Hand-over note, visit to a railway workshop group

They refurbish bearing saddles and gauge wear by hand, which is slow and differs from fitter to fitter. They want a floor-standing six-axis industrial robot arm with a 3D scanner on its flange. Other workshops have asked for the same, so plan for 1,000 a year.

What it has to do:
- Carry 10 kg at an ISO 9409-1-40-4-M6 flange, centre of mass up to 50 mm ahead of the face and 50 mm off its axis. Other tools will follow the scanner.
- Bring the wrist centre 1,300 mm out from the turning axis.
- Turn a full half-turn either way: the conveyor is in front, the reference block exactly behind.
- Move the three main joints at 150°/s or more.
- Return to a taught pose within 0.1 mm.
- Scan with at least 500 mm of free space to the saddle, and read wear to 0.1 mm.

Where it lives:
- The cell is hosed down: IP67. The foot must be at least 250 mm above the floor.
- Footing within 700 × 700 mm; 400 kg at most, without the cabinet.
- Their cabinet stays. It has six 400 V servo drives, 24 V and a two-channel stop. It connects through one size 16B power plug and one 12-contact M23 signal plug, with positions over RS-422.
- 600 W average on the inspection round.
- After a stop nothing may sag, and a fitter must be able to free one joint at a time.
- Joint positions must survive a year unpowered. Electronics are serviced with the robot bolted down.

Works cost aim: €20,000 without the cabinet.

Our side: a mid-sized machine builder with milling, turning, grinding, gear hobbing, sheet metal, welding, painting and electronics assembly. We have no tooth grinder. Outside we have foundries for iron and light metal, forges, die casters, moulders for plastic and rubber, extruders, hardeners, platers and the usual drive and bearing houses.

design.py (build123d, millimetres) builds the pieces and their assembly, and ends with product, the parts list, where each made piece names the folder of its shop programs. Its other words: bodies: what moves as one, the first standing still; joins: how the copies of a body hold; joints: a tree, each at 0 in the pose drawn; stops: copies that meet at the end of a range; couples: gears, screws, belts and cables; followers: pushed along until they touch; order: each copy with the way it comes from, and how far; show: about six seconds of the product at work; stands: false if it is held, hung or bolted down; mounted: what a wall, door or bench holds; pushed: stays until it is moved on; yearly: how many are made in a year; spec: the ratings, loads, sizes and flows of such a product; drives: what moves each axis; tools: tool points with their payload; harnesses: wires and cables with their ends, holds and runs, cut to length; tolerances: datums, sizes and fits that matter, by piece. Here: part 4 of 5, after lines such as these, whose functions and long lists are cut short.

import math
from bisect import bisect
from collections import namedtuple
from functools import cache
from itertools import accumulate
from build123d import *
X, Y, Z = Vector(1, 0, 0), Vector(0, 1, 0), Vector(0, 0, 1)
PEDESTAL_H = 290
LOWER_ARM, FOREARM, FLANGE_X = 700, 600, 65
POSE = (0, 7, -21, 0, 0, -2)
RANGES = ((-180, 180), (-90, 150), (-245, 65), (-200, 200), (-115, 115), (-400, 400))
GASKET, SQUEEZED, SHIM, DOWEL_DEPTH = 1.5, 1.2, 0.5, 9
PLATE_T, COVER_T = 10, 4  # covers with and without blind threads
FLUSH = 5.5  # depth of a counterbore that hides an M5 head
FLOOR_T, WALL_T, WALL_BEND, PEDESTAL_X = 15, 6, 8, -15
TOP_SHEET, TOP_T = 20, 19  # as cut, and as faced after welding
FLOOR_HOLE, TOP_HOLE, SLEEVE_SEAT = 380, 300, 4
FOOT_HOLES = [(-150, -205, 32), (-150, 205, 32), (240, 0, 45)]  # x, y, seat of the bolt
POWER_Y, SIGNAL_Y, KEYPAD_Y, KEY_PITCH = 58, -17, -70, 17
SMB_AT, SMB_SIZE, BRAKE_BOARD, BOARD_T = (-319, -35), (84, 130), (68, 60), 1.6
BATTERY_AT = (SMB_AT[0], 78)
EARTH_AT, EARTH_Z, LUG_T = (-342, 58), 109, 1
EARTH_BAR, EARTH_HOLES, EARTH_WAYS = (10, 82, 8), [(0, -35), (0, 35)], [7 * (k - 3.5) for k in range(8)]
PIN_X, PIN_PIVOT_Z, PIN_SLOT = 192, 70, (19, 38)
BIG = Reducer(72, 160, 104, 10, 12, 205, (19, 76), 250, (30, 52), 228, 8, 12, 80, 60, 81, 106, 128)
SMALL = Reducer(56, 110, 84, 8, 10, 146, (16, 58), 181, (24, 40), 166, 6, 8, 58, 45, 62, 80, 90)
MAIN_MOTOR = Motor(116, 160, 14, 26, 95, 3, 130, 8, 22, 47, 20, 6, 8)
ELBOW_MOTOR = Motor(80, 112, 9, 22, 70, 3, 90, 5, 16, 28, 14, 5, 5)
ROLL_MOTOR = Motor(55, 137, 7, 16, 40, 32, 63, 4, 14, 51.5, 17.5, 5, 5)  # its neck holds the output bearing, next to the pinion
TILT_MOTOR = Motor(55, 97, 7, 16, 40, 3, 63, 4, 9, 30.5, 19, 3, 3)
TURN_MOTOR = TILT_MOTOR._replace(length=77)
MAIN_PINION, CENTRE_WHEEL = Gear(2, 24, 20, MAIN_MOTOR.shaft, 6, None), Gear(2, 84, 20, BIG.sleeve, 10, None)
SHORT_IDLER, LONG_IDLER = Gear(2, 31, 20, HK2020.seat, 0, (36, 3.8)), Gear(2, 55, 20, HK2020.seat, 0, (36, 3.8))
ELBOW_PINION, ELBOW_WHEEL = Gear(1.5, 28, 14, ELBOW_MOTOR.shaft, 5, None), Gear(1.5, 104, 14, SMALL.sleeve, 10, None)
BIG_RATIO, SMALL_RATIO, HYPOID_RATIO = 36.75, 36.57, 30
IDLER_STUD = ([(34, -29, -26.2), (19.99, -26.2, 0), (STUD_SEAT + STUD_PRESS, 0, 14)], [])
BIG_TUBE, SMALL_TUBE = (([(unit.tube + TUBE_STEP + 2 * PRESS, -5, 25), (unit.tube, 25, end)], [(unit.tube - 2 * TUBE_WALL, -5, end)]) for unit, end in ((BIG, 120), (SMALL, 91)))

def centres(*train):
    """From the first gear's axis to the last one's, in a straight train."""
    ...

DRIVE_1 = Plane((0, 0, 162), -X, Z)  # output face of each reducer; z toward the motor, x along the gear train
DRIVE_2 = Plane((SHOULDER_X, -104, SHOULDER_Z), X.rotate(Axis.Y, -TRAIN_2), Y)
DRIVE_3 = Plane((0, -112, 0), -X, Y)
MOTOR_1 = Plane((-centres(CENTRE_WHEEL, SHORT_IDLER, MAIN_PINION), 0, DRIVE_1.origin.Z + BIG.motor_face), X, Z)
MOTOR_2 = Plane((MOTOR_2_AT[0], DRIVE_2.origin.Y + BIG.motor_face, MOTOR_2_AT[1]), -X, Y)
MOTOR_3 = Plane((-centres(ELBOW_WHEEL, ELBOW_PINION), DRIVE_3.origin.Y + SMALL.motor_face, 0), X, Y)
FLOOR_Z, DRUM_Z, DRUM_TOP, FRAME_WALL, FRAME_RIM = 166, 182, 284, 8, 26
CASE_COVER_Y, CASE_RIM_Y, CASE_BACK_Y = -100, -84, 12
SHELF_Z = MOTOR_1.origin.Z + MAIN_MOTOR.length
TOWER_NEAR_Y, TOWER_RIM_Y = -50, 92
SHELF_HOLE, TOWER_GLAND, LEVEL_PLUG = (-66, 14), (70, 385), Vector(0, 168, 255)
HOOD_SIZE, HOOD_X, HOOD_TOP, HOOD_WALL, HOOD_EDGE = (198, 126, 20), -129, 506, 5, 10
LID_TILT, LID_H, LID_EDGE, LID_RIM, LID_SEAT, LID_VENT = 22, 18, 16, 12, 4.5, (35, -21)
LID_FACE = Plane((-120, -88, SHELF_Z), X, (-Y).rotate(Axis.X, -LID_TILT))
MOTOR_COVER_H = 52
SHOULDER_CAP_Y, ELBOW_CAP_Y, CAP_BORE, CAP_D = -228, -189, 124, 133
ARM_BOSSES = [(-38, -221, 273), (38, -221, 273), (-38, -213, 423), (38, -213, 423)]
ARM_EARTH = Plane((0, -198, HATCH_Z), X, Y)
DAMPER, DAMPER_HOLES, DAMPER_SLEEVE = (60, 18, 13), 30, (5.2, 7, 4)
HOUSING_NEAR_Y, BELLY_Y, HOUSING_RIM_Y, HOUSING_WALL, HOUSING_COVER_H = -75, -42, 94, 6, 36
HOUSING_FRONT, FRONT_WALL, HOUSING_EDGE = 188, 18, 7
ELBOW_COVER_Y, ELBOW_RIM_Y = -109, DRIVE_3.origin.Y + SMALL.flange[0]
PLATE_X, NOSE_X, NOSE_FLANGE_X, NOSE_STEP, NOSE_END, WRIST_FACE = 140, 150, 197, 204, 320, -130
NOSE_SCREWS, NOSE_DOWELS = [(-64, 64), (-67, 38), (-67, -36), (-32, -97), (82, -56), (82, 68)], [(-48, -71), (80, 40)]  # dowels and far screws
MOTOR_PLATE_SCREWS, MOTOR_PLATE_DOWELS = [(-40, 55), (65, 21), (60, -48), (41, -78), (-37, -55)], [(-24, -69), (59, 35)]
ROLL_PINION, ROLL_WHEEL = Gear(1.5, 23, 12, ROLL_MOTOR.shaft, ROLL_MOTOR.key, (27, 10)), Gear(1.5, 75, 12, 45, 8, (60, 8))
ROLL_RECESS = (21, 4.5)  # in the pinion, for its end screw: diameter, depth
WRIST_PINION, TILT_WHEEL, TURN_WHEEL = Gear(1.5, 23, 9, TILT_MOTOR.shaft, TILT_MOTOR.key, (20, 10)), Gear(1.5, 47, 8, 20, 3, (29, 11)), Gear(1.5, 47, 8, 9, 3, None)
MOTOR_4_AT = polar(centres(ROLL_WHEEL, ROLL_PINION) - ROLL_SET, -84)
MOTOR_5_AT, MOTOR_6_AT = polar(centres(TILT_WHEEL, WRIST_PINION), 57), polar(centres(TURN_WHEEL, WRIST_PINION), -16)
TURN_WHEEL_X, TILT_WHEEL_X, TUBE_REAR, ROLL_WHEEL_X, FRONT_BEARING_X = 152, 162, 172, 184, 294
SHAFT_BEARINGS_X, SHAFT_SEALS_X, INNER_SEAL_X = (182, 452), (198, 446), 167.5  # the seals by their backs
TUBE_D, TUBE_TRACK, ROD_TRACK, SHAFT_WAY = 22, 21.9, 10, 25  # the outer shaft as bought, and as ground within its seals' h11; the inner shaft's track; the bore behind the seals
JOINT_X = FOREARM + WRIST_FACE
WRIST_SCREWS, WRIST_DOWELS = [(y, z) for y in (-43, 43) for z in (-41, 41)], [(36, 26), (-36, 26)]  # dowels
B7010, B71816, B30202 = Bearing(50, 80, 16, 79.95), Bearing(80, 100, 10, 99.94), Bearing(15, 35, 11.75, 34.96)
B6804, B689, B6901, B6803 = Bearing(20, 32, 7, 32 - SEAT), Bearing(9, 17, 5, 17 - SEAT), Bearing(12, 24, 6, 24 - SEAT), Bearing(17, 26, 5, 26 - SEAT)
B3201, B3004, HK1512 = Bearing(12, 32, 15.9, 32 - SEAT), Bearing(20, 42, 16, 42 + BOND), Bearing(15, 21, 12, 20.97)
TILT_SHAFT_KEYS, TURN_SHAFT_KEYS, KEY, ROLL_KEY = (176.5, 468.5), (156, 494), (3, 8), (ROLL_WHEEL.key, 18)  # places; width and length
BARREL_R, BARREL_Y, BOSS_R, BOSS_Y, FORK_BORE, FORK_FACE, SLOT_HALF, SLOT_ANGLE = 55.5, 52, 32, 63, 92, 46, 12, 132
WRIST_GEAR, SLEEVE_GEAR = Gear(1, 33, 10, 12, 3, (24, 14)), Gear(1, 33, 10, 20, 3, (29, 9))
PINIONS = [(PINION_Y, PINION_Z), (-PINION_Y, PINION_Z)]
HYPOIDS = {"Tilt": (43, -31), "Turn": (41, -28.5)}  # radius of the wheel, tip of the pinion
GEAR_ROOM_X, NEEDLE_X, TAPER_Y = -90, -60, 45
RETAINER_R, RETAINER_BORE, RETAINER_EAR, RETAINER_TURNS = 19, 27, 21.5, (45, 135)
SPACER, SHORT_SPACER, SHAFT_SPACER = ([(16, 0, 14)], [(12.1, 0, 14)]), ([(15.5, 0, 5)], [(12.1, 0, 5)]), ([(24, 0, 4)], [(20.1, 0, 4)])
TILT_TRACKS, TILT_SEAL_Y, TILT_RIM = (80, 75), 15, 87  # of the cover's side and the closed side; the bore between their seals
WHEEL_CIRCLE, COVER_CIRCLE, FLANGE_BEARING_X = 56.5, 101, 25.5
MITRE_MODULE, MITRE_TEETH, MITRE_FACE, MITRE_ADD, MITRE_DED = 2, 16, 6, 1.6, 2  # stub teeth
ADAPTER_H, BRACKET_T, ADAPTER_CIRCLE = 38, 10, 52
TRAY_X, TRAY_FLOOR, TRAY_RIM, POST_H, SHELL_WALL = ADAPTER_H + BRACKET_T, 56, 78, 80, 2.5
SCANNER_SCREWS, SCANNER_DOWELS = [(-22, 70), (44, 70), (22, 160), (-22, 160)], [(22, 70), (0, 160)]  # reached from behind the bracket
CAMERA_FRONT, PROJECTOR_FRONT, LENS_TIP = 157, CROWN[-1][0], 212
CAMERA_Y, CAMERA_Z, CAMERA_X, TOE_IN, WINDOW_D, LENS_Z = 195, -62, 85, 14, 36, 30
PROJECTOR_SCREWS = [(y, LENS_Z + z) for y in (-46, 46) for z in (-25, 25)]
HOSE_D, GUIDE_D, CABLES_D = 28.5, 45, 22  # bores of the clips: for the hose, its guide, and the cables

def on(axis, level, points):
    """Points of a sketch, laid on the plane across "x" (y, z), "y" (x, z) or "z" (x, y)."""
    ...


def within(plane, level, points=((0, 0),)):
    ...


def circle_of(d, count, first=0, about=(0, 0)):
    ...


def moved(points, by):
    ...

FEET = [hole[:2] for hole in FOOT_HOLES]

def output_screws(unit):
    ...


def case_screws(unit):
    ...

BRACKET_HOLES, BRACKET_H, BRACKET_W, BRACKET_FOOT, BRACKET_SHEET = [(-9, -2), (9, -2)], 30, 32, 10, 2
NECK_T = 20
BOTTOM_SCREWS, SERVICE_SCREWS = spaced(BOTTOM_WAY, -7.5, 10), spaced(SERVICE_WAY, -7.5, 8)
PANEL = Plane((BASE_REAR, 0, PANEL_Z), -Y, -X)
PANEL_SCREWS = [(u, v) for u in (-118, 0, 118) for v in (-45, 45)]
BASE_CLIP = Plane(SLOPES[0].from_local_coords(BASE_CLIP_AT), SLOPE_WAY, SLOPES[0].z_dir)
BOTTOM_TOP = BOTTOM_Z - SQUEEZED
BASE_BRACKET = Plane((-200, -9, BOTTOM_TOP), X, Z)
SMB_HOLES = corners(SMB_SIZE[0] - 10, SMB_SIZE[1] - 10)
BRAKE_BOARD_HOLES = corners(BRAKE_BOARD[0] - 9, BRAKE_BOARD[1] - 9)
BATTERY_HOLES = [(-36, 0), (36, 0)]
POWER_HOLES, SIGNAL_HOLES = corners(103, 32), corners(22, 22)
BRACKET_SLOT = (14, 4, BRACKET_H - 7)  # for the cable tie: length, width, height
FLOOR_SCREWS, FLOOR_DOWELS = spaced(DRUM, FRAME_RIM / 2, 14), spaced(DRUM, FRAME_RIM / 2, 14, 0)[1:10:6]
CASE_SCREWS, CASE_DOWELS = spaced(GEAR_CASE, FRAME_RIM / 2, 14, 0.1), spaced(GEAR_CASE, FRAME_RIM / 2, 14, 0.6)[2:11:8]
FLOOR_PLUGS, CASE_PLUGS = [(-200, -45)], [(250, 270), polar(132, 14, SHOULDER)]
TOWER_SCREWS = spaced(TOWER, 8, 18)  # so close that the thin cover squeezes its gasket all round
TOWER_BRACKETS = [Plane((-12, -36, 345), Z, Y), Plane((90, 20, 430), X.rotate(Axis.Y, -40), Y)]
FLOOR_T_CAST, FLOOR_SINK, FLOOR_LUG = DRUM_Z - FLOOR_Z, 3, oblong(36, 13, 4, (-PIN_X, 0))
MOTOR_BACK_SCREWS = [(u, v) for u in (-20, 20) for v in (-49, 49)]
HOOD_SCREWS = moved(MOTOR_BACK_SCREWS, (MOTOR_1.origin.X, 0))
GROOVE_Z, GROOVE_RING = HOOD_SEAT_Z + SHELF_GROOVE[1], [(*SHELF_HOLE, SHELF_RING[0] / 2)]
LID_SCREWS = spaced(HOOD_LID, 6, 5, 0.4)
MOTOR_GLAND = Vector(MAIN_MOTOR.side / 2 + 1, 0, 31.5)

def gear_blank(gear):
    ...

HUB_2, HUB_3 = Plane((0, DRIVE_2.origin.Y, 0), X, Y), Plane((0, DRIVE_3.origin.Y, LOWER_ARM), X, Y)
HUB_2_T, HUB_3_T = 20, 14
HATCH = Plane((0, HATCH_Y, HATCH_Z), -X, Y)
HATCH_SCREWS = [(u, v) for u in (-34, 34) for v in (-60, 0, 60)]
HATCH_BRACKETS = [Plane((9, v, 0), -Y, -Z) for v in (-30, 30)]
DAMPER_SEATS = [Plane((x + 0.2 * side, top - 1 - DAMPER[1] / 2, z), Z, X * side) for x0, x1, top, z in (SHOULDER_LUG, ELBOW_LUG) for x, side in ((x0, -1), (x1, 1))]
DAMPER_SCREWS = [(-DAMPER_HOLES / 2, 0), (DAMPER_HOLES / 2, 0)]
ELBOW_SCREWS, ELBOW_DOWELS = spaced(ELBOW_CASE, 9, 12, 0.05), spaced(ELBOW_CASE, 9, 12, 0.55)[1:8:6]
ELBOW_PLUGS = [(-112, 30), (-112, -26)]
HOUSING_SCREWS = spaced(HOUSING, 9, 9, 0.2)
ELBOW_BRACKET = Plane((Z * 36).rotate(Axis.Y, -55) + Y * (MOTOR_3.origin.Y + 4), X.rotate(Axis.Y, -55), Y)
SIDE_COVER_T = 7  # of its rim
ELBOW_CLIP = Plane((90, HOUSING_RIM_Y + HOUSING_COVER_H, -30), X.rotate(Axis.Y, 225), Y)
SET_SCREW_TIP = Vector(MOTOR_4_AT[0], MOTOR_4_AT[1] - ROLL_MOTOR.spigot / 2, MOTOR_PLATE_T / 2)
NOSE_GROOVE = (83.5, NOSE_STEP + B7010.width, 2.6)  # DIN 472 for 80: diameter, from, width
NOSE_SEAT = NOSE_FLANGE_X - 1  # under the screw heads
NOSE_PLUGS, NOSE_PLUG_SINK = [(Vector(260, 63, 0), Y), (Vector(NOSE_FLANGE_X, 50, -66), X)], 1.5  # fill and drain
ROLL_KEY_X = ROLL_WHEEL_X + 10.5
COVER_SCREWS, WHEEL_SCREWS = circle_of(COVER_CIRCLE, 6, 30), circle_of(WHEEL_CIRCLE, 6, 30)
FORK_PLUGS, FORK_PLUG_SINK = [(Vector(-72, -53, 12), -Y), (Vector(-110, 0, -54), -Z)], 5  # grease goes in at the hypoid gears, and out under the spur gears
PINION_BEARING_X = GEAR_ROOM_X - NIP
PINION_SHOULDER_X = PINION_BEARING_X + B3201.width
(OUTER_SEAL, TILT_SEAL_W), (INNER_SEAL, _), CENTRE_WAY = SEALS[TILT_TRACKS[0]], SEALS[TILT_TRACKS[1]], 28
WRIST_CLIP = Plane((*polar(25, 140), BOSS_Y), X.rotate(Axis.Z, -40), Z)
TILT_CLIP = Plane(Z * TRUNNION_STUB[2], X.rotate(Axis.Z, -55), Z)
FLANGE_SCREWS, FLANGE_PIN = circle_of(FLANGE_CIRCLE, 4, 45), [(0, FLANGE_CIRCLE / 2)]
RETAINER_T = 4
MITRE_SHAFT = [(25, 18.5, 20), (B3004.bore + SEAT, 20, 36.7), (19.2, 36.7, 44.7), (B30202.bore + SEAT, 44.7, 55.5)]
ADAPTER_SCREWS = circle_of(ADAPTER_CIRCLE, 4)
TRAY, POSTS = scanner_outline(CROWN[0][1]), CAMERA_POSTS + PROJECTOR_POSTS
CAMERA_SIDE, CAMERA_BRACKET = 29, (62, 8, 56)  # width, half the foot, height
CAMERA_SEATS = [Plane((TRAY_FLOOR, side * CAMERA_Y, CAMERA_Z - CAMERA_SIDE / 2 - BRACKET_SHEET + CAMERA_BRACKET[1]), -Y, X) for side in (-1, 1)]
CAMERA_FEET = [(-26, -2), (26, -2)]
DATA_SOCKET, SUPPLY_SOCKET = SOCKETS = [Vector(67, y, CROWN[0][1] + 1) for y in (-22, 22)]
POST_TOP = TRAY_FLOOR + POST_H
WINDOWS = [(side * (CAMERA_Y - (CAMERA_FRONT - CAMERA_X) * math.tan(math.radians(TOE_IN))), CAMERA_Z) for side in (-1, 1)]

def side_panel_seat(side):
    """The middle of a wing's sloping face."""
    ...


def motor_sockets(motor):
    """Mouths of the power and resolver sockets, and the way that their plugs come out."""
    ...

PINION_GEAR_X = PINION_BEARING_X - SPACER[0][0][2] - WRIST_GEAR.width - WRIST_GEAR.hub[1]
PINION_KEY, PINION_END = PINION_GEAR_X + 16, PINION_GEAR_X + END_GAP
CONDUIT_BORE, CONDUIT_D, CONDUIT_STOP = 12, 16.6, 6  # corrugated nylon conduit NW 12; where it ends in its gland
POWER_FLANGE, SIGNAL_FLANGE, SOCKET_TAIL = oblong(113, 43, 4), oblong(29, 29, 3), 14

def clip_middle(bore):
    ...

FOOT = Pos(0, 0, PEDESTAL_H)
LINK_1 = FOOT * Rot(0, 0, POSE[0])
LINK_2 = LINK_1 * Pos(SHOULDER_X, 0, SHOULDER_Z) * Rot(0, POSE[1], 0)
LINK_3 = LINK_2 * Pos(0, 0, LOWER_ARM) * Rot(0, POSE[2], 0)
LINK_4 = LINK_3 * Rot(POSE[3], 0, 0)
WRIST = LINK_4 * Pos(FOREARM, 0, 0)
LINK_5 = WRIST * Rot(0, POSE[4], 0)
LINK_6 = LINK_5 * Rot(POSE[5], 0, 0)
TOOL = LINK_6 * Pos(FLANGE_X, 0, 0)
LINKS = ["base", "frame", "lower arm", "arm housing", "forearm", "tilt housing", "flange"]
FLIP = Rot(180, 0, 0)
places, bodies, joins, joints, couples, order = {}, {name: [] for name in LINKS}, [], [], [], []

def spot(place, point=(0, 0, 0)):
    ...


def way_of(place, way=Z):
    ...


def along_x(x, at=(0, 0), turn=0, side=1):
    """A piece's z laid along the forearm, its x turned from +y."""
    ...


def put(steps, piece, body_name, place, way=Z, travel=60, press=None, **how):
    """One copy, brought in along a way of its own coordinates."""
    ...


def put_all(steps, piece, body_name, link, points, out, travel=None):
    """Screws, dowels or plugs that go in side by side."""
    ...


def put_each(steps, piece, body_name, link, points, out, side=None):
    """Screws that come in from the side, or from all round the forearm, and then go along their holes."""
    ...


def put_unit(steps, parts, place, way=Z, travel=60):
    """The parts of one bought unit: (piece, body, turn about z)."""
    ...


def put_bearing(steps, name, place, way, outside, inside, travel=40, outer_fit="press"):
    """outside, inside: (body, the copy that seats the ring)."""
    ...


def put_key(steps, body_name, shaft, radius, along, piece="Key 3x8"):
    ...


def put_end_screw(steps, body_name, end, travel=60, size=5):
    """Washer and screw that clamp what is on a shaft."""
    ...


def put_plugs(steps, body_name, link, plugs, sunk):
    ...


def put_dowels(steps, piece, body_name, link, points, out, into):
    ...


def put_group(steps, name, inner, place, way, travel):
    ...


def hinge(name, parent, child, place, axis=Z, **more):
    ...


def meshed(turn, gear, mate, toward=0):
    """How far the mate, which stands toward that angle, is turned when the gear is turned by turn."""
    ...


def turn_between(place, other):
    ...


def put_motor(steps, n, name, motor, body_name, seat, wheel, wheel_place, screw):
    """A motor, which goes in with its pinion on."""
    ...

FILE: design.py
def put_main_drive(steps, n, link, plane, output_place, output_body, housing, cover_piece, motor_plane, idler=None):
    """Reducer, gear train, gear cover and motor of axis n."""
    big, body_name, drive = n < 3, "frame" if n < 3 else "arm housing", link * Location(plane)
    unit, wheel, pinion, motor, size = (BIG, CENTRE_WHEEL, MAIN_PINION, MAIN_MOTOR, "Main") if big else (SMALL, ELBOW_WHEEL, ELBOW_PINION, ELBOW_MOTOR, "Elbow")
    sleeve, bench = f"input {n}", []
    put(bench, cover_piece, body_name, link)
    put(bench, f"Lip seal {unit.boss}", body_name, drive * Pos(0, 0, unit.case[0] - 9), press=cover_piece + "-1")
    reducer = []
    parts = put_unit(reducer, [(f"{size} reducer case", body_name, 0), (f"{size} reducer output", output_body, turn_between(drive, output_place)), (f"{size} reducer input", sleeve, 0)], drive)
    put(reducer, f"O-ring {unit.body - 4}x2", body_name, drive * Pos(0, 0, unit.case[0] + 3.35), -Z)
    tube = put(reducer, "Cable tube" if big else "Elbow cable tube", output_body, drive, -Z, 130, press=parts[1])
    _, start, end = (BIG_TUBE if big else SMALL_TUBE)[1][0]
    for mouth in (Pos(0, 0, start) * FLIP, Pos(0, 0, end)):
        put(reducer, f"{size} edge bush", output_body, drive * mouth, Z, 20, press=tube)
    put_group(bench, f"reducer {n}", reducer, drive, Z, 60)
    put_all(bench, "Screw M8x35" if big else "Screw M6x25", body_name, drive, on("z", unit.flange[1], case_screws(unit)), Z)
    driven = put(bench, "Centre wheel" if big else "Elbow wheel", sleeve, drive * Pos(0, 0, unit.wheel))
    joins.append([driven, parts[2], "glue"])  # keyed, and slid on by hand with retaining compound, so that no force reaches the reducer's bearings
    hinge(sleeve, body_name, sleeve, drive * Pos(0, 0, unit.case[1]))
    couples.append({"follows": sleeve, "drive": f"axis {n}", "ratio": BIG_RATIO if big else SMALL_RATIO, "between": [parts[2], parts[1]], "unit": True})
    put(steps, f"Lip seal {unit.tube}", body_name, drive * Pos(0, 0, unit.wall + 8) * FLIP, Z, 110, press=housing)
    train, turn, last = [wheel], 0, sleeve
    if idler:
        name, turn, aside = f"idler {n}", meshed(0, wheel, idler), []
        axle = drive * Pos(centres(wheel, idler), 0, unit.wheel)
        gear = put(aside, "Short idler" if idler is SHORT_IDLER else "Long idler", name, axle * Rot(0, 0, turn))
        put(aside, "Needle bearing HK2020", name, axle * Pos(0, 0, 1), -Z, press=gear)
        put(aside, "Thrust washer", body_name, axle * Pos(0, 0, unit.wall - unit.wheel + IDLER_STUD[0][1][1]), -Z)
        put(aside, "Idler stud", body_name, axle * Pos(0, 0, unit.wall - unit.wheel), -Z, press=housing)
        put(aside, "Thrust washer", body_name, axle * Pos(0, 0, unit.wall - unit.wheel - 1))
        put_group(steps, name, aside, drive, -Z, 110)
        hinge(name, body_name, name, axle * Pos(0, 0, 10))
        couples.append({"follows": name, "drive": last, "ratio": -wheel.teeth / idler.teeth, "between": [gear, driven]})
        train, driven, last = [wheel, idler], gear, name
    axis, level, dowels, screws, sunk, plugs, outside = {
        1: ("z", DRUM_Z, FLOOR_DOWELS, FLOOR_SCREWS, FLOOR_Z + FLOOR_SINK, FLOOR_PLUGS, FLOOR_Z + 2),
        2: ("y", CASE_RIM_Y, CASE_DOWELS, CASE_SCREWS, CASE_COVER_Y + 8.5, CASE_PLUGS, CASE_COVER_Y + 2),
        3: ("y", ELBOW_RIM_Y, ELBOW_DOWELS, ELBOW_SCREWS, ELBOW_COVER_Y + 13, ELBOW_PLUGS, ELBOW_COVER_Y + 5)}[n]
    put_dowels(steps, "Dowel 8x20", body_name, link, on(axis, level + 12, dowels), -plane.z_dir, housing)
    put_group(steps, f"cover {n}", bench, drive, -Z, 130)  # on flange sealant
    put_all(steps, ("Screw M8x25", "Screw M8x20", "Screw M6x20")[n - 1], body_name, link, on(axis, sunk, screws), -plane.z_dir)
    put_all(steps, "Oil plug", body_name, link, on(axis, outside, plugs), -plane.z_dir, 15)
    place = drive * Pos(centres(*train, pinion), 0, unit.wheel) * Rot(0, 0, meshed(turn, train[-1], pinion))
    driver = put_motor(steps, n, size, motor, body_name, link * Location(motor_plane), f"{size} pinion", place, "Screw M8x25" if big else "Screw M5x16")
    couples.append({"follows": f"rotor {n}", "drive": last, "ratio": -train[-1].teeth / pinion.teeth, "between": [driver, driven]})


def put_bracket(steps, body_name, place, screw="Screw M4x10"):
    put(steps, "Harness bracket", body_name, place, Z, 140)
    put_all(steps, screw, body_name, place, on("z", BRACKET_SHEET, BRACKET_HOLES), Z)


def put_board(steps, piece, place, hole_places, side):
    """A board on four standoffs, which stand on place; side 1 has its parts facing away from there."""
    put_all(steps, "Standoff M3x8", "base", place, on("z", 0, hole_places), Z)
    put(steps, piece, "base", place * (Pos(0, 0, 8) if side > 0 else Pos(0, 0, 8 + BOARD_T) * FLIP), Z * side)
    put_all(steps, "Screw M3x6", "base", place, on("z", 8 + BOARD_T, hole_places), Z)


def put_clip(piece, body_name, place):
    put(order, piece, body_name, place, Z, 40)
    put_all(order, "Screw M6x10", body_name, place, [Z * 2], Z)


def build_frame():
    steps = []
    frame = put(steps, "Turning frame", "frame", LINK_1)
    put_main_drive(steps, 1, LINK_1, DRIVE_1, FOOT * Location(DRIVE_1), "base", frame, "Gear floor", MOTOR_1, SHORT_IDLER)
    put_main_drive(steps, 2, LINK_1, DRIVE_2, LINK_2 * Location(HUB_2), "lower arm", frame, "Gear cover", MOTOR_2, LONG_IDLER)
    put_all(steps, "Oil plug", "frame", LINK_1, [LEVEL_PLUG - Y * 2], Y, 15)
    for plane in TOWER_BRACKETS:
        put_bracket(steps, "frame", LINK_1 * Location(plane))
    return steps


def build_drive_shafts(steps):
    """A lip seal at each end of the outer shaft keeps the grease of nose and wrist out of the forearm, and one between the shafts keeps the wrist's out of the nose."""
    outer, inner, shaft, (rear, front) = [], [], LINK_4 * along_x(0), SHAFT_BEARINGS_X
    tube = put(outer, "Tilt shaft", "shaft 5", shaft)
    rod = put(inner, "Turn shaft", "shaft 6", shaft)
    in_forearm, in_tube = (("forearm", "Forearm-1"), ("shaft 5", tube)), (("shaft 5", tube), ("shaft 6", rod))
    put_bearing(outer, 6804, shaft * Pos(0, 0, front), Z, *in_forearm)
    put(outer, "Shaft spacer", "shaft 5", shaft * Pos(0, 0, front + B6804.width))
    put_key(outer, "shaft 5", shaft, SLEEVE_GEAR.bore / 2, TILT_SHAFT_KEYS[1])
    sleeve = put(outer, "Sleeve gear", "shaft 5", WRIST * along_x(WRIST_FACE + 12, side=-1), -Z, press=tube)
    put(outer, f"Lip seal {ROD_TRACK}", "shaft 5", shaft * Pos(0, 0, INNER_SEAL_X), -Z, 40, press=tube)
    put_bearing(outer, 689, shaft * Pos(0, 0, TILT_WHEEL_X), -Z, *in_tube)
    put_bearing(inner, 6901, WRIST * along_x(WRIST_FACE + 5), Z, ("shaft 5", sleeve), ("shaft 6", rod))
    put(inner, "Short spacer", "shaft 6", WRIST * along_x(WRIST_FACE + 11))
    put_key(inner, "shaft 6", shaft, WRIST_GEAR.bore / 2, TURN_SHAFT_KEYS[1])
    put(inner, "Wrist gear", "shaft 6", WRIST * along_x(WRIST_FACE + 16), press=rod)
    put_end_screw(inner, "shaft 6", WRIST * along_x(GEAR_ROOM_X))
    for x, side in zip(SHAFT_SEALS_X, (-1, 1)):
        put(steps, f"Lip seal {TUBE_D}", "forearm", LINK_4 * along_x(x, side=side), press="Forearm-1")
    put_bearing(steps, 6804, shaft * Pos(0, 0, rear), -Z, *in_forearm)
    for n, kind, bench, gear, x, key, spacer in ((5, "Tilt", outer, TILT_WHEEL, TILT_WHEEL_X, TILT_SHAFT_KEYS[0], "Large spacer ring"), (6, "Turn", inner, TURN_WHEEL, TURN_WHEEL_X, TURN_SHAFT_KEYS[0], "Spacer ring")):
        put_group(steps, f"shaft {n}", bench, LINK_4, X, 360)
        put(steps, spacer, f"shaft {n}", shaft * Pos(0, 0, x + gear_blank(gear)[1][-1][2]), -Z)
        put_key(steps, f"shaft {n}", shaft, gear.bore / 2, key)
        joins.append([put(steps, f"{kind} wheel", f"shaft {n}", shaft * Pos(0, 0, x), -Z), f"{kind} shaft-1", "glue"])  # retaining compound, with the end play just taken up
        hinge(f"shaft {n}", "forearm", f"shaft {n}", shaft * Pos(0, 0, front + 3))


def build_nose():
    steps, fixed = [], "arm housing"
    nose = put(steps, "Nose", fixed, LINK_3)
    put_dowels(steps, "Dowel 6x16", fixed, LINK_3, on("x", HOUSING_FRONT + 8, NOSE_DOWELS), -X, nose)
    seats = (fixed, nose), ("forearm", "Forearm-1")
    put_bearing(steps, 7010, LINK_3 * along_x(NOSE_STEP), Z, *seats, 130)
    joins.append([put(steps, "Circlip 80", fixed, LINK_3 * along_x(NOSE_GROOVE[1] + 0.05), Z, 110), nose, "snap"])
    put_bearing(steps, 71816, LINK_3 * along_x(FRONT_BEARING_X), Z, *seats)
    put(steps, "Lip seal 90", fixed, LINK_3 * along_x(NOSE_END - 2, side=-1), -Z, press=nose)
    bench = []
    tube = put(bench, "Forearm", "forearm", LINK_4)
    put(bench, "Shim 50x62", "forearm", LINK_4 * along_x(NOSE_STEP + B7010.width), -Z)  # chosen so that the lock nut preloads the two bearings, back to back
    put_group(steps, "forearm", bench, LINK_4, X, 160)
    put_key(steps, "forearm", LINK_4 * along_x(0, turn=90), ROLL_WHEEL.bore / 2, ROLL_KEY_X, "Key 8x18")
    wheel = put(steps, "Roll wheel", "forearm", LINK_4 * along_x(ROLL_WHEEL_X, turn=90), -Z, press=tube)  # put on warm; the fit alone carries 200 N m
    put(steps, "Lock nut", "forearm", LINK_4 * along_x(ROLL_WHEEL_X, side=-1))
    build_drive_shafts(steps)
    bench, seat = [], LINK_3 * along_x(PLATE_X)
    bulkhead = put(bench, "Motor plate", fixed, seat)
    put_dowels(bench, "Dowel 6x16", fixed, LINK_3, on("x", NOSE_X - 8, MOTOR_PLATE_DOWELS), X, bulkhead)
    put_group(steps, "motor plate", bench, LINK_3, -X, 40)  # on flange sealant; its screws, and the motors' screws that pass through it, on thread sealant
    put_all(steps, "Button screw M5x20", fixed, seat, on("z", 0, MOTOR_PLATE_SCREWS), -Z)
    toward = lambda at: math.degrees(math.atan2(at[1], at[0]))
    place = LINK_3 * along_x(PLATE_X + ROLL_MOTOR.reach + ROLL_RECESS[1], MOTOR_4_AT, meshed(90 + POSE[3], ROLL_WHEEL, ROLL_PINION, toward(MOTOR_4_AT)), -1)
    pinion = put_motor(steps, 4, "Roll", ROLL_MOTOR, fixed, LINK_3 * along_x(PLATE_X, MOTOR_4_AT, side=-1), "Roll pinion", place, "Screw M4x16")
    put_all(steps, "Set screw M5x8", fixed, seat, [SET_SCREW_TIP - Y * 8], -Y, 22)
    couples.append({"follows": "rotor 4", "drive": "axis 4", "ratio": ROLL_WHEEL.teeth / ROLL_PINION.teeth, "between": [pinion, wheel]})
    for n, kind, motor, at, gear, side in ((5, "Tilt", TILT_MOTOR, MOTOR_5_AT, TILT_WHEEL, -1), (6, "Turn", TURN_MOTOR, MOTOR_6_AT, TURN_WHEEL, 1)):
        place = LINK_3 * along_x(PLATE_X + motor.reach - motor.seat * (side > 0), at, meshed(POSE[3], gear, WRIST_PINION, toward(at)), side)
        pinion = put_motor(steps, n, kind, motor, fixed, LINK_3 * along_x(PLATE_X, at, side=-1), "Wrist pinion", place, "Screw M4x16")
        couples.append({"follows": f"rotor {n}", "drive": f"shaft {n}", "ratio": gear.teeth / WRIST_PINION.teeth, "between": [pinion, f"{kind} wheel-1"]})
    put_plugs(steps, fixed, LINK_3, NOSE_PLUGS, NOSE_PLUG_SINK)  # fluid gear grease, NLGI 0, up to the side plug
    return steps


def build_upper_arm():
    steps = []
    housing = put(steps, "Arm housing", "arm housing", LINK_3)
    put_all(steps, "Standoff M4x80", "arm housing", LINK_3, within(ELBOW_BRACKET, 0, BRACKET_HOLES), Y, 130)  # so that the harness twists over the housing's whole width
    put_bracket(steps, "arm housing", LINK_3 * Location(ELBOW_BRACKET.offset(POST_H)))
    put_main_drive(steps, 3, LINK_3, DRIVE_3, LINK_2 * Location(HUB_3), "lower arm", housing, "Elbow cover", MOTOR_3)
    put_group(steps, "nose", build_nose(), LINK_3, X, 200)  # on flange sealant
    put_each(steps, "Screw M6x20", "arm housing", LINK_3, on("x", NOSE_SEAT, NOSE_SCREWS), X)
    return steps


def build_mitre_shaft(place):
    steps, name = [], "mitre shaft"
    shaft, seat = put(steps, "Mitre shaft", name, place), MITRE_SHAFT[1][1] + SHIM
    put(steps, "Shim 20x28", name, place * Pos(0, 0, seat - SHIM))  # sets this mitre gear
    put_bearing(steps, 3004, place * Pos(0, 0, seat), Z, ("tilt housing", "Tilt housing-1"), (name, shaft), outer_fit="glue")  # the housing slides over it by hand, with retaining compound
    put(steps, "Shim 20x28", name, place * Pos(0, 0, seat + B3004.width))  # sets the tilt wheel, whatever the turn wheel's setting
    put(steps, "Turn hypoid wheel", name, place, press=shaft)
    put(steps, "Bearing 30202 inner ring", name, place * Pos(0, 0, TAPER_Y), press=shaft)
    hinge(name, "tilt housing", name, LINK_5 * Pos(0, -29, 0), Y)
    couples.append({"follows": name, "drive": "axis 6", "ratio": -1, "between": [shaft, "Mitre gear-1"]})
    return steps


def build_tilt_housing(place):
    steps, tilt = [], "tilt housing"
    housing = put(steps, "Tilt housing", tilt, place)
    for side, journal in ((-1, "Mitre gear-1"), (1, "Tool flange-1")):
        seat = LINK_5 * along_x(side * FLANGE_BEARING_X, side=side)
        put(steps, "Shim 22x26", tilt, seat * Pos(0, 0, -SHIM))  # the rear one sets the mitre gear, the front one the preload
        for k in range(2):
            put_bearing(steps, 6803, seat * Pos(0, 0, k * B6803.width), Z, (tilt, housing), ("flange", journal))
    put(steps, "Lip seal 20", tilt, LINK_5 * along_x(40.5, side=-1), -Z, press=housing)
    put(steps, "Mitre gear", "flange", LINK_6 * along_x(0, side=-1), press="Tool flange-1", path=[way_of(LINK_5, X * 15), way_of(LINK_5, Y * 70)])
    return steps


def build_wrist():
    steps, fixed, tilt = [], "forearm", "tilt housing"
    fork = put(steps, "Wrist fork", fixed, WRIST)
    near, far = (WRIST * Location(Plane((0, 0, 0), X, Y * side)) for side in (-1, 1))
    across = LINK_5 * Location(Plane((0, 0, 0), X, Y))
    crown = LINK_5 * Rot(0, 180 / MITRE_TEETH - POSE[5], 0) * Location(Plane((0, 0, 0), X, -Y))
    put(steps, "Shim 25x35", fixed, near * Pos(0, 0, TAPER_Y + B30202.width), -Z, 130)  # sets the turn wheel
    put(steps, "Bearing 30202 outer ring", fixed, near * Pos(0, 0, TAPER_Y), -Z, 120, press=fork)
    put_group(steps, "mitre shaft", build_mitre_shaft(crown), WRIST, Y, 120)
    put(steps, f"Lip seal {TILT_TRACKS[1]}", fixed, near * Pos(0, 0, TILT_SEAL_Y), -Z, 80, press=fork)
    put_group(steps, "tilt housing", build_tilt_housing(across), WRIST, Y, 100)
    put(steps, "Tool flange", "flange", LINK_6 * along_x(0), Z, 100)  # its hexagon finds the mitre gear in view, through the open housing
    put_end_screw(steps, "flange", LINK_6 * along_x(-FLANGE_BEARING_X - 2 * B6803.width, side=-1), 120)
    put(steps, f"End cap {B6803.outside}", tilt, LINK_5 * along_x(-41.3), -Z, 120, press="Tilt housing-1")
    put(steps, f"End cap {CENTRE_WAY}", fixed, WRIST * along_x(-50), -Z, 120, press=fork)
    put(steps, f"Lip seal {TILT_TRACKS[0]}", fixed, far * Pos(0, 0, TILT_SEAL_Y), press=fork)
    bench = []
    trunnion = put(bench, "Trunnion", tilt, across)
    put(bench, "Tilt hypoid wheel", tilt, across, Z, 80)
    put(bench, "Bearing 30202 inner ring", tilt, across * Pos(0, 0, TAPER_Y), Z, 80, press=trunnion)
    put_group(steps, "trunnion", bench, WRIST, Y, 60)
    put_all(steps, "Screw M4x20", tilt, across, on("z", 43, WHEEL_SCREWS), Z)
    bench = []
    cover = put(bench, "Wrist cover", fixed, far)
    put(bench, "Shim 25x35", fixed, far * Pos(0, 0, TAPER_Y + B30202.width), -Z)  # sets the preload
    put(bench, "Bearing 30202 outer ring", fixed, far * Pos(0, 0, TAPER_Y), -Z, press=cover)
    put(bench, f"Lip seal {ROD_TRACK}", fixed, far * Pos(0, 0, BOSS_Y) * FLIP, -Z, 40, press=cover)  # its lip faces the grease
    put_group(steps, "wrist cover", bench, WRIST, Y, 70)  # on flange sealant
    put_all(steps, "Screw M4x12", fixed, far, on("z", BARREL_Y, COVER_SCREWS), Z)
    for n, at, ears, kind, centre, wheel_joint in zip((5, 6), PINIONS, RETAINER_TURNS, HYPOIDS, ("Sleeve gear-1", "Wrist gear-1"), ("axis 5", "mitre shaft")):
        bench, name = [], f"pinion {n}"
        shaft = WRIST * along_x(0, at, meshed(0, WRIST_GEAR, WRIST_GEAR, math.degrees(math.atan2(at[1], at[0]))))
        retainer = WRIST * along_x(PINION_BEARING_X, at, ears, -1)
        put(steps, "Needle bearing HK1512", fixed, WRIST * along_x(NEEDLE_X, at), -Z, 90, press=fork)
        pinion = put(bench, f"{kind} hypoid pinion", name, shaft)
        put(bench, "Shim 12x18", name, shaft * Pos(0, 0, PINION_SHOULDER_X), -Z, 80)  # sets the pinion's mounting distance
        put_bearing(bench, 3201, shaft * Pos(0, 0, PINION_BEARING_X), -Z, (fixed, fork), (name, pinion), 80)
        put(bench, "Spacer", name, shaft * Pos(0, 0, PINION_BEARING_X) * FLIP, Z, 80)
        put_key(bench, name, shaft, WRIST_GEAR.bore / 2, PINION_KEY)
        put_group(steps, name, bench, WRIST, -X, 110)
        put(steps, "Bearing retainer", fixed, retainer)
        put_all(steps, "Screw M4x12", fixed, retainer, on("z", RETAINER_T, circle_of(2 * RETAINER_EAR, 2)), Z)
        outward = Pos(0, 0, PINION_GEAR_X) if n == 5 else Pos(0, 0, PINION_BEARING_X - SPACER[0][0][2]) * FLIP
        gear = put(steps, "Wrist gear", name, shaft * outward, press=pinion, path=[way_of(WRIST, X * -60)])  # a light fit; key and end screw carry the loads
        put_end_screw(steps, name, shaft * Pos(0, 0, PINION_GEAR_X) * FLIP)
        hinge(name, fixed, name, shaft * Pos(0, 0, -75))
        couples.append({"follows": name, "drive": wheel_joint, "ratio": HYPOID_RATIO, "between": [pinion, f"{kind} hypoid wheel-1"], "unit": True})
        couples.append({"follows": f"shaft {n}", "drive": name, "ratio": -1, "between": [centre, gear]})
    put_dowels(steps, "Dowel 6x20", fixed, WRIST, on("x", WRIST_FACE + 12, WRIST_DOWELS), -X, fork)
    put_plugs(steps, fixed, WRIST, FORK_PLUGS, FORK_PLUG_SINK)  # fluid gear grease, NLGI 0, to 70% of the wrist's room: the air left takes up its swelling
    return steps


def build_pedestal():
    steps = []
    floor = put(steps, "Floor plate", "base", Pos(PEDESTAL_X, 0))
    walls = [put(steps, "Pedestal wall", "base", Pos(PEDESTAL_X, 0, FLOOR_T) * Rot(0, 0, turn), -Y, 100) for turn in (0, 180)]
    top = put(steps, "Top plate", "base", Pos(0, 0, PEDESTAL_H - TOP_T))
    joins.extend([[*walls, "weld"], *([wall, other, "weld"] for wall in walls for other in (floor, top))])  # MIG
    put_all(steps, "Guide sleeve", "base", FOOT, on("z", -SLEEVE_SEAT, FEET[:2]), Z, 20)
    return steps


def close_base():
    bar = FOOT * Pos(*EARTH_AT, EARTH_Z) * FLIP
    put(order, "Earth bar", "base", bar, Z, 120)
    put_all(order, "Screw M5x16", "base", bar, on("z", EARTH_BAR[2], EARTH_HOLES), Z)
    bottom, service, top = [], [], FOOT * Pos(0, 0, BOTTOM_TOP)
    for name, bench in (("Bottom", bottom), ("Service", service)):
        put(bench, f"{name} plate", "base", top * Pos(0, 0, -PLATE_T))
        put(bench, f"{name} gasket", "base", top)
    put_bracket(bottom, "base", FOOT * Location(BASE_BRACKET), "Screw M4x6")
    put_board(service, "Measurement board", top * Pos(*SMB_AT), SMB_HOLES, 1)
    put(service, "Battery", "base", top * Pos(*BATTERY_AT))
    put_all(service, "Screw M3x6", "base", top, on("z", 2, moved(BATTERY_HOLES, BATTERY_AT)), Z)
    for name, bench, screws in (("bottom", bottom, BOTTOM_SCREWS), ("service plate", service, SERVICE_SCREWS)):
        put_group(order, name, bench, FOOT, -Z, 60)
        put_all(order, "Button screw M5x20", "base", top, on("z", -PLATE_T, screws), -Z)
    bench, panel = [], FOOT * Location(PANEL) * Pos(0, 0, SQUEEZED)
    sheet = put(bench, "Connector plate", "base", panel)
    put(bench, "Connector gasket", "base", FOOT * Location(PANEL), -Z)
    joins.append([put(bench, "Keypad", "base", panel * Pos(-KEYPAD_Y, 0), -Z), sheet, "glue"])
    put_board(bench, "Brake board", panel * Pos(-KEYPAD_Y, 0) * FLIP, BRAKE_BOARD_HOLES, -1)
    for piece, y, screw, flange, points in (("Power socket", POWER_Y, "Screw M4x10", 4, POWER_HOLES), ("Signal socket", SIGNAL_Y, "Screw M3x8", 2, SIGNAL_HOLES)):
        put(bench, f"{piece} gasket", "base", panel * Pos(-y, 0, PLATE_T))
        put(bench, piece, "base", panel * Pos(-y, 0, PLATE_T + SQUEEZED))
        put_all(bench, screw, "base", panel * Pos(-y, 0, PLATE_T + SQUEEZED), on("z", flange, points), Z)
    put_group(order, "connector plate", bench, panel, Z, 60)
    put_all(order, "Button screw M5x20", "base", panel, on("z", PLATE_T, PANEL_SCREWS), Z)


def close_arm():
    put(order, "Motor gasket", "frame", LINK_1 * Pos(MOTOR_1.origin.X, 0, SHELF_Z), Z, 80)
    put(order, "O-ring 42x7", "frame", LINK_1 * Pos(*SHELF_HOLE, (SHELF_Z + GROOVE_Z) / 2), Z, 80)
    put(order, "Motor hood", "frame", LINK_1, Z, 80)
    put_all(order, "Screw M5x60", "frame", LINK_1, on("z", HOOD_TOP - 4, HOOD_SCREWS), Z)
    lid = LINK_1 * Location(LID_FACE)
    put(order, "Hood gasket", "frame", lid)
    put(order, "Hood lid", "frame", lid * Pos(0, 0, SQUEEZED))
    put_all(order, "Screw M4x12", "frame", lid, on("z", SQUEEZED + LID_SEAT, LID_SCREWS), Z)
    put_all(order, "Vent plug", "frame", lid, on("z", SQUEEZED + LID_H - 2, [LID_VENT]), Z, 10)
    back = LINK_1 * Location(MOTOR_2) * Pos(0, 0, MAIN_MOTOR.length + SQUEEZED)
    put(order, "Motor gasket", "frame", back * Pos(0, 0, -SQUEEZED))
    put(order, "Motor cover", "frame", back)
    put_all(order, "Screw M5x60", "frame", back, on("z", MOTOR_COVER_H - 2, MOTOR_BACK_SCREWS), Z)
    put_all(order, "Gland", "frame", back, [MOTOR_GLAND], X, 10)
    outside = TOWER_RIM_Y + SQUEEZED + COVER_T
    put(order, "Cable gasket", "frame", LINK_1 * Location(Plane.XZ.offset(-TOWER_RIM_Y - GASKET)), -Z)
    put(order, "Cable cover", "frame", LINK_1 * Location(Plane.XZ.offset(-outside)), -Z)
    put_all(order, "Button screw M5x12", "frame", LINK_1, on("y", outside, TOWER_SCREWS), Y)
    put_all(order, "Gland", "frame", LINK_1, on("y", outside, [TOWER_GLAND]), Y, 10)
    put_all(order, "Washer M5", "lower arm", LINK_2, within(ARM_EARTH, LUG_T), Y, 110)  # clamps one ring terminal to a bare face of the casting
    put_all(order, "Screw M5x10", "lower arm", LINK_2, within(ARM_EARTH, LUG_T + 1), Y, 110)
    bench, hatch = [], LINK_2 * Location(HATCH) * Pos(0, 0, SQUEEZED)
    put(bench, "Arm hatch", "lower arm", hatch)
    put(bench, "Hatch gasket", "lower arm", LINK_2 * Location(HATCH), -Z)
    for plane in HATCH_BRACKETS:
        put_bracket(bench, "lower arm", hatch * Location(plane), "Screw M4x6")
    put_group(order, "hatch", bench, hatch, Z, 50)
    put_all(order, "Button screw M5x20", "lower arm", hatch, on("z", PLATE_T, HATCH_SCREWS), Z)
    for y, z in ((SHOULDER_CAP_Y, 0), (ELBOW_CAP_Y, LOWER_ARM)):
        put(order, "Hub cap", "lower arm", LINK_2 * Location(Plane((0, y, z), X, -Y)), press="Lower arm-1")
    put(order, "Side gasket", "arm housing", LINK_3 * Location(Plane.XZ.offset(-HOUSING_RIM_Y - GASKET)), -Z)
    put(order, "Side cover", "arm housing", LINK_3, Y)
    put_all(order, "Screw M5x16", "arm housing", LINK_3, on("y", HOUSING_RIM_Y + SIDE_COVER_T, HOUSING_SCREWS), Y)

def build_scanner():
    """It is closed and calibrated on a bench, and goes on and off the robot as one unit."""
    steps, tool = [], "flange"
    put(steps, "Scanner tray", tool, TOOL, X)
    put_all(steps, "Data socket", tool, TOOL, [DATA_SOCKET], Z, 10)
    put_all(steps, "Supply socket", tool, TOOL, [SUPPLY_SOCKET], Z, 10)
    put(steps, "Projector", tool, TOOL * along_x(TRAY_FLOOR))
    put_all(steps, "Screw M4x10", tool, TOOL, on("x", TRAY_FLOOR + 4, PROJECTOR_SCREWS), X)
    for side, seat in zip((-1, 1), CAMERA_SEATS):
        bench, camera = [], TOOL * Pos(CAMERA_X, side * CAMERA_Y, CAMERA_Z - CAMERA_SIDE / 2) * Rot(0, 0, -side * TOE_IN)
        put(bench, "Camera bracket", tool, TOOL * Location(seat))
        put(bench, "Camera", tool, camera)
        put_all(bench, "Screw M3x6", tool, camera, on("z", -BRACKET_SHEET, [(0, 0), (16, 0)]), -Z)
        put_group(steps, "left camera" if side > 0 else "right camera", bench, TOOL, X, 60)
        put_each(steps, "Screw M4x10", tool, TOOL, within(seat, BRACKET_SHEET, CAMERA_FEET), X, Z)
    put_all(steps, "Standoff M4x80", tool, TOOL, on("x", TRAY_FLOOR, POSTS), X, 30)
    bench = []
    shell = put(bench, "Camera shell", tool, TOOL)
    joins.extend([name, shell, "glue"] for name in put_all(bench, "Window", tool, TOOL, on("x", CAMERA_FRONT - SHELL_WALL, WINDOWS), -X, 90))
    put_group(steps, "camera shell", bench, TOOL, X, 100)
    bench = []
    shell = put(bench, "Projector shell", tool, TOOL)
    joins.extend([put(bench, "Side panel", tool, TOOL * side_panel_seat(side)), shell, "glue"] for side in (-1, 1))  # on acrylic foam tape
    put_group(steps, "projector shell", bench, TOOL, X, 150)
    put_all(steps, "Screw M4x10", tool, TOOL, on("x", POST_TOP + SHELL_WALL, POSTS), X, 50)
    return steps


def fit_scanner():
    bench, tool = [], "flange"
    put_dowels(order, "Dowel 6x12", tool, TOOL, on("x", -6, FLANGE_PIN), X, "Tool flange-1")
    put(bench, "Scanner adapter", tool, TOOL * along_x(0))
    bracket = put(bench, "Scanner bracket", tool, TOOL * along_x(ADAPTER_H))
    put_all(bench, "Screw M5x16", tool, TOOL, on("x", TRAY_X - FLUSH, ADAPTER_SCREWS), X)
    put_dowels(bench, "Dowel 6x12", tool, TOOL, on("x", TRAY_X - 7.5, SCANNER_DOWELS), X, bracket)
    put_group(order, "scanner mount", bench, TOOL, X, 40)
    put_all(order, "Screw M6x20", tool, TOOL, on("x", 12, FLANGE_SCREWS), X, 60)
    put_group(order, "scanner", build_scanner(), TOOL, X, 40)
    put_all(order, "Screw M5x20", tool, TOOL, on("x", ADAPTER_H, SCANNER_SCREWS), -X)


def assemble():
    axes = (LINK_1 * Location(DRIVE_1) * Pos(0, 0, 48), LINK_2 * Location(HUB_2) * Pos(0, 0, 48), LINK_2 * Location(HUB_3) * Pos(0, 0, 37),
            LINK_3 * along_x(FRONT_BEARING_X), WRIST * Location(Plane((0, 0, 0), X, Y)), LINK_5 * along_x(30))
    for n, place in enumerate(axes):
        hinge(f"axis {n + 1}", LINKS[n], LINKS[n + 1], place, range=[end - POSE[n] for end in RANGES[n]])
    base = put(order, "Base", "base", FOOT)
    pivot = FOOT * Pos(PIN_X, 0, PIN_PIVOT_Z)
    put(order, "Stop pin", "stop pin", pivot, Z, 70)
    put(order, "Spring pin", "base", pivot * along_x(-22), Z, 50, press=base)
    hinge("stop pin", "base", "stop pin", pivot, X, range=[-PIN_LEAN, PIN_LEAN], holds_by="load")
    put_group(order, "frame", build_frame(), FOOT, Z, 60)  # each reducer's output face is set on flange sealant
    put_all(order, "Screw M10x35", "base", FOOT, within(DRIVE_1, -NECK_T, output_screws(BIG)), -Z)
    bench = []
    put(bench, "Lower arm", "lower arm", LINK_2)
    for seat in DAMPER_SEATS:
        put(bench, "Damper", "lower arm", LINK_2 * Location(seat))
        put_all(bench, "Damper sleeve", "lower arm", LINK_2, within(seat, 0, DAMPER_SCREWS), seat.z_dir, 20)
        put_all(bench, "Button screw M5x12", "lower arm", LINK_2, within(seat, DAMPER_SLEEVE[2], DAMPER_SCREWS), seat.z_dir)
    put_group(order, "lower arm", bench, LINK_2, -Y, 60)
    put_all(order, "Screw M10x35", "lower arm", LINK_2, within(HUB_2, -HUB_2_T, output_screws(BIG)), -Y, 150)
    put_group(order, "upper arm", build_upper_arm(), LINK_3, Y, 60)
    put_all(order, "Screw M8x25", "lower arm", LINK_2, within(HUB_3, -HUB_3_T, output_screws(SMALL)), -Y, 100)
    put_group(order, "wrist", build_wrist(), WRIST, X, 60)  # on flange sealant
    put_each(order, "Screw M6x20", "forearm", LINK_4, on("x", JOINT_X - 10, WRIST_SCREWS), -X)
    close_base()
    close_arm()
    put_group(order, "pedestal", build_pedestal(), FOOT, -Z, 40)
    seats = [Vector(p) for p in FOOT_HOLES]
    put_all(order, "Washer M16", "base", FOOT, seats, Z, 100)
    put_all(order, "Screw M16x55", "base", FOOT, [p + Z * 3 for p in seats[:2]], Z)
    put_all(order, "Screw M16x65", "base", FOOT, [p + Z * 3 for p in seats[2:]], Z)
    fit_scanner()
    bench, clip = [], FOOT * Location(BASE_CLIP) * Rot(0, 0, 180)
    joins.append([put(bench, "Guide clip", "base", clip), put(bench, "Hose guide", "base", clip * Pos(clip_middle(GUIDE_D)) * along_x(0, side=-1), Z, 50), "clamp"])
    put_group(order, "hose guide", bench, clip, Z, 40)
    put_all(order, "Screw M6x10", "base", clip, [Z * 2], Z)
    put_clip("Hose clip", "lower arm", LINK_2 * Location(Plane(ARM_BOSSES[0], Z.rotate(Axis.Y, -22), -Y)))
    put_clip("Hose clip", "arm housing", LINK_3 * Location(ELBOW_CLIP))
    put_clip("Hose clip", "forearm", places["Wrist cover"][0] * Location(WRIST_CLIP))
    put_clip("Cable clip", "tilt housing", places["Trunnion"][0] * Location(TILT_CLIP))


PIN_LEAN = 12.7
assemble()



# Rails, all from the controller's cabinet, which also holds the servo drives and the stop circuit:
#   U, V, W of six drives, 400 V, 4.5, 4.5, 2, 1, 1 and 0.5 A: power socket 1 to 18, arm harness, each motor's power plug
#   RELEASE, 24 V 3 A, fused there at 4 A: power socket 20, brake board, arm harness, each brake; either stop channel cuts it and the drives, and all brakes close, each against a 33 V clamp
#   +24V_SERVICE, 24 V 3 A, fused there at 4 A, on only while the drives are off: power socket 19, brake board, where each of six buttons lifts one brake through two switches in series
#   PRESSED, 24 V 5 mA: brake board, power socket 22; it tells the controller of a stuck button or a shorted common switch; a shorted channel locks the common switch out
#   +24V, 0.3 A, and the RS-422 line: signal socket, signal lead, measurement board; from there a screened cable to each resolver, its screen on the board's ground
#   BAT, 7.2 V 0.3 mA: battery, measurement board; it keeps the turn counts for 16 months without mains
#   PE: the power socket's earth contact to the earth bar in the base; from there one wire to each motor and to the lower arm
#   +24V_SCANNER, 1.1 A, fused at 2 A in the cell's supply, and Ethernet from its computer: scanner hose, the two sockets, projector; 5 V over USB from there to each camera
SCANNER_SUPPLY = [["+24V_SCANNER", "1", "1", "brown", 1.1], ["0V_SCANNER", "2", "3", "blue", 1.1]]  # net, core, contact of the A-coded M12 (IEC 61076-2-101), colour, amps
MOTOR_AMPS, BRAKE_AMPS = (4.5, 4.5, 2, 1, 1, 0.5), (0.8, 0.8, 0.5, 0.3, 0.3, 0.3)
MOTORS = [("Main motor", 0, MAIN_MOTOR), ("Main motor", 1, MAIN_MOTOR), ("Elbow motor", 0, ELBOW_MOTOR), ("Roll motor", 0, ROLL_MOTOR), ("Tilt motor", 0, TILT_MOTOR), ("Turn motor", 0, TURN_MOTOR)]
# Axis: where the fitter leads its branches, and the lengths of the power and the resolver branch
ELBOW_BRANCHES = {4: ([(-5, 112, -45), (-55, 60, -70)], 225, 245), 5: ([(-5, 114, 30), (-20, 80, 58)], 160, 180), 6: ([(15, 112, -25), (5, 80, -40)], 165, 180)}


def resolver_nets(axis):
    return ["EXC_A" if axis < 4 else "EXC_B", "GND", f"SIN{axis}", "MID", f"COS{axis}", "MID", "GND"]


def end_on(piece, k, by, at, out, **more):
    place = places[piece][k]
    return {"on": f"{piece}-{k + 1}", "by": by, "at": spot(place, at), "out": way_of(place, out), **more}


def hold_at(place, at, along, **more):
    return {"at": spot(place, at), "along": way_of(place, along), **more}


def tie_on(k, at, along=X, **more):
    return hold_at(places["Harness bracket"][k - 1], at, along, tie=f"Harness bracket-{k}", **more)


def led(place, *points):
    return [spot(place, p) for p in points]


def arm_harness():
    socket, over = places["Power socket"][0], lambda radius: (0, BRACKET_FOOT - 1, BRACKET_H + radius)
    contacts = {str(k + 1): spot(socket, (8 * (k // 4) - 12, 6 * (k % 4) - 9, -SOCKET_TAIL)) for k in range(22)} | {"PE": spot(socket, (38, 0, -SOCKET_TAIL))}
    terminal = lambda y: (EARTH_BAR[0] / 2, y, EARTH_BAR[2] / 2)
    ends = {"power": end_on("Power socket", 0, "spring", (0, 0, -SOCKET_TAIL), -Z, pins=contacts, amps=16),  # its contacts are crimped on and latch in the insert
            "earth": end_on("Earth bar", 0, "ferrule", terminal(0), X, pins={str(k + 1): spot(places["Earth bar"][0], terminal(y)) for k, y in enumerate(EARTH_WAYS)}),
            "arm earth": end_on("Lower arm", 0, "ring M5", ARM_EARTH.origin, Z, row=way_of(LINK_2, Y)),
            "brake supply": {"board": "Brake board-1", "ref": "J1"}, "brakes": {"board": "Brake board-1", "ref": "J2"},
            "resolvers A": {"board": "Measurement board-1", "ref": "J3"}, "resolvers B": {"board": "Measurement board-1", "ref": "J4"}}
    wires = [[net, f"power.{19 + k}", f"brake supply.{k + 1}", f"0.75 mm2 600 V {colour}", amps] for k, (net, colour, amps) in enumerate((("+24V_SERVICE", "red", 3), ("RELEASE", "orange", 3), ("0V", "blue", 3), ("PRESSED", "white", 0.005)))]
    wires += [["PE", "power.PE", "earth.7", "1.5 mm2 green-yellow"], ["PE", "earth.8", "arm earth.1", "0.5 mm2 flex green-yellow"]]
    cables = []
    for n, (piece, k, motor) in enumerate(MOTORS, 1):
        (power, resolver), out = motor_sockets(motor)
        row, size = way_of(places[piece][k], Y), "1 mm2" if n < 3 else "0.5 mm2"
        ends[f"motor {n}"] = end_on(piece, k, "Mini-Fit 2x3" if n < 3 else "Micro-Fit 2x3", power, out, row=row, keyed="by the length and number of its branch")
        ends[f"resolver {n}"] = end_on(piece, k, "JST PHD 2x4", resolver, out, row=row, keyed="by the length and number of its branch")
        wires += [[f"{phase}{n}", f"power.{3 * n - 2 + i}", f"motor {n}.{i + 1}", f"{size} flex 600 V {colour}", MOTOR_AMPS[n - 1]] for i, (phase, colour) in enumerate(zip("UVW", ("brown", "black", "grey")))]
        wires += [["PE", f"earth.{n}", f"motor {n}.4", f"{size} flex green-yellow"],
                  [f"BRAKE{n}", f"brakes.{n}", f"motor {n}.5", "0.34 mm2 flex 600 V red", BRAKE_AMPS[n - 1]], ["0V", f"brakes.{n + 6}", f"motor {n}.6", "0.34 mm2 flex 600 V blue", BRAKE_AMPS[n - 1]]]
        cables.append({"kind": "6x0.14 screened robot cable, twisted pairs", "d": 4.4, "from": "resolvers " + "AB"[n > 3], "to": f"resolver {n}",
                       "cores": [[net, str((n - 1) % 3 * 7 + i + 1), str(i + 1), colour, 0.05] for i, (net, colour) in enumerate(zip(resolver_nets(n), ("white", "brown", "green", "yellow", "grey", "pink", "screen")))]})
    holds = {"sockets": hold_at(FOOT, (-280, 10, 75), X), "base": tie_on(4, over(11), after="@bottom"), "tower foot": tie_on(1, over(11)), "tower top": tie_on(2, over(9)),
             "shelf": hold_at(LINK_1, (*SHELF_HOLE, SHELF_Z - 5), Z),
             "cover gland": hold_at(places["Gland"][1], (0, 0, 8), Z, by="Gland-2", after="Gland-2"), "motor gland": hold_at(places["Gland"][0], (0, 0, 8), -Z, by="Gland-1", after="Gland-1"),
             "arm low": tie_on(5, over(9), after="@hatch"), "arm high": tie_on(6, over(9), after="@hatch"), "elbow": tie_on(3, (0, BRACKET_FOOT + 11, BRACKET_SLOT[2]), Z)}
    # Across each joint the wires lie loose and greased, untwisted at the middle of its range, so that each twists over its whole free length
    runs = [["power", 110, "sockets"], ["earth", 85, "sockets"], ["arm high", 110, "arm earth"], ["brake supply", 145, "sockets"], ["brakes", 100, "sockets"],
            ["sockets", 95, "base"], ["resolvers A", 165, "base"], ["resolvers B", 140, "base"],
            ["base", 485, *led(FOOT, (-40, 0, 55), (0, 0, 130), (0, 0, 280)), "tower foot"],
            ["tower foot", 130, "shelf"], ["shelf", 120, "motor 1"], ["shelf", 135, "resolver 1"],
            {"via": ["tower foot", 155, "cover gland"], "cover": "sleeve"},
            {"via": ["cover gland", 205, "motor gland"], "cover": f"conduit {CONDUIT_BORE}"},  # unslit; the glands seal on it and take its pull, so tower and motor cover are one closed room
            ["motor gland", 78, "motor 2"], ["motor gland", 85, "resolver 2"],
            ["tower foot", 150, "tower top", 585, *led(LINK_2, (0, 10, 0), (0, -110, 0), (0, -175, 80)), "arm low", 60, "arm high",
             570, *led(LINK_2, (0, -170, LOWER_ARM - 70), (0, -115, LOWER_ARM), (0, -20, LOWER_ARM)), "elbow"],
            ["elbow", 100, *led(LINK_3, (-22, 116, -12)), "motor 3"], ["elbow", 200, *led(LINK_3, (22, 118, 5), (32, 112, 40), (-5, 108, 45)), "resolver 3"]]
    for n, (way, power, resolver) in ELBOW_BRANCHES.items():
        runs += [{"via": ["elbow", power, *led(LINK_3, *way), f"motor {n}"], "cover": "ties"}, ["elbow", resolver, *led(LINK_3, *way), f"resolver {n}"]]
    for end in ("motor 2", "resolver 2"):
        ends[end]["fitted_in_place"] = True
    for end in ("motor 1", "resolver 1"):
        ends[end]["after"] = "Motor hood-1"  # plugged through the hood's neck
    return {"name": "Arm", "after": "@wrist", "ends": ends, "holds": holds, "runs": runs, "wires": wires, "cables": cables}


def base_leads():
    nets = ("+24V", "TX+", "RX+", "GND", "TX-", "RX-")
    cups = {str(k + 1): spot(places["Signal socket"][0], (*p, -SOCKET_TAIL)) for k, p in enumerate(circle_of(12, 6))}
    return [{"name": "Signal lead", "after": "@service plate", "ends": {"socket": end_on("Signal socket", 0, "solder", (0, 0, -SOCKET_TAIL), -Z, pins=cups), "board": {"board": "Measurement board-1", "ref": "J1"}},
             "runs": [{"via": ["socket", 150, "board"], "cover": "twisted"}],
             "wires": [[net, f"socket.{k + 1}", f"board.{k + 1}", f"AWG24 {colour}", 0.3 if k % 3 == 0 else 0.03] for k, (net, colour) in enumerate(zip(nets, ("red", "white", "green", "black", "brown", "yellow")))]},
            {"name": "Battery lead", "after": "Battery-1", "ends": {"battery": end_on("Battery", 0, "lead", (0, -18, 14), -Y, row=[1, 0, 0]), "board": {"board": "Measurement board-1", "ref": "J2"}},
             "runs": [["battery", 60, "board"]], "wires": [["BAT", "battery.1", "board.1", "AWG24 red", 0.1], ["GND", "battery.2", "board.2", "AWG24 black", 0.1]]}]


def scanner_hose():
    """The hose ends at the wrist. The data and the supply cable go once round axis 5 to a clip that tilts with the scanner, and from there each in its own conduit to its socket."""
    holds = {name: hold_at(place, clip_middle(HOSE_D), X, by=f"Hose clip-{k}") for k, (name, place) in enumerate(zip(("arm", "elbow", "wrist"), places["Hose clip"]), 1)}
    holds["tilt"] = hold_at(places["Cable clip"][0], clip_middle(CABLES_D), X, by="Cable clip-1")
    ends = {"floor": {"by": "open", "at": spot(FOOT, (-360, -60, -275)), "out": way_of(FOOT, Y.rotate(Axis.X, 8).rotate(Axis.Z, -15))}, "data": end_on("Data socket", 0, "M12 8", (0, 0, 14), Z), "supply": end_on("Supply socket", 0, "M12 4", (0, 0, 14), Z)}
    slack = led(FOOT, (-335, 40, -272), (-335, 180, -262), (-410, 290, -255), (-530, 290, -250), (-600, 170, -230), (-570, 10, -160), (-500, -150, -70), (-425, -235, 0))  # a bight behind the pedestal, drawn up through the guide as axes 1 and 2 turn
    over_base = led(FOOT, (-352, -250, 76), (-286, -250, 152), (-220, -235, 170), (-140, -210, 155), (-47, -210, 148), (48, -230, 163), (124, -245, 203), (177, -255, 271), (205, -258, 389), (206, -258, 532), (177, -250, 644))
    hose = ["floor", 2380, *slack, *over_base, "arm",
            895, *led(FOOT, (90, -225, 860), (58, -140, 950), (46, -20, 1030), (64, 90, 1110), (120, 165, 1182), (200, 175, 1227), (280, 155, 1222)), "elbow",
            660, *led(LINK_3, (182, 146, -83), (248, 130, -148), (332, 120, -190), (429, 100, -187), (528, 85, -120)), "wrist"]
    runs = [{"via": hose, "cover": "conduit 21"},
            {"via": ["wrist", 260, *led(WRIST, (14, 82, 10), (-5, 87, 48), (-45, 92, 52), (-62, 98, 15), (-38, 103, -18)), "tilt"], "cover": "ties"},  # one turn round axis 5
            {"via": ["tilt", 1220, *led(TOOL, (-20, 116, 35), (-4, 142, 120), (-8, 210, 280), (-12, 270, 435), (-10, 245, 565), (10, 125, 620), (38, 28, 575), (57, -14, 470), (67, -22, 345)), "data"], "cover": "conduit 10"},
            {"via": ["tilt", 1220, *led(TOOL, (-20, 116, 35), (2, 150, 120), (12, 230, 280), (18, 300, 435), (20, 270, 565), (30, 160, 620), (48, 70, 575), (57, 30, 470), (67, 22, 345)), "supply"], "cover": "conduit 10"}]
    return {"name": "Scanner hose", "ends": ends, "holds": holds, "runs": runs,
            "cables": [{"kind": "Cat6 robot cable", "d": 6, "from": "floor", "to": "data"},
                       {"kind": "2x0.5 robot cable", "d": 5, "from": "floor", "to": "supply", "cores": SCANNER_SUPPLY}]}
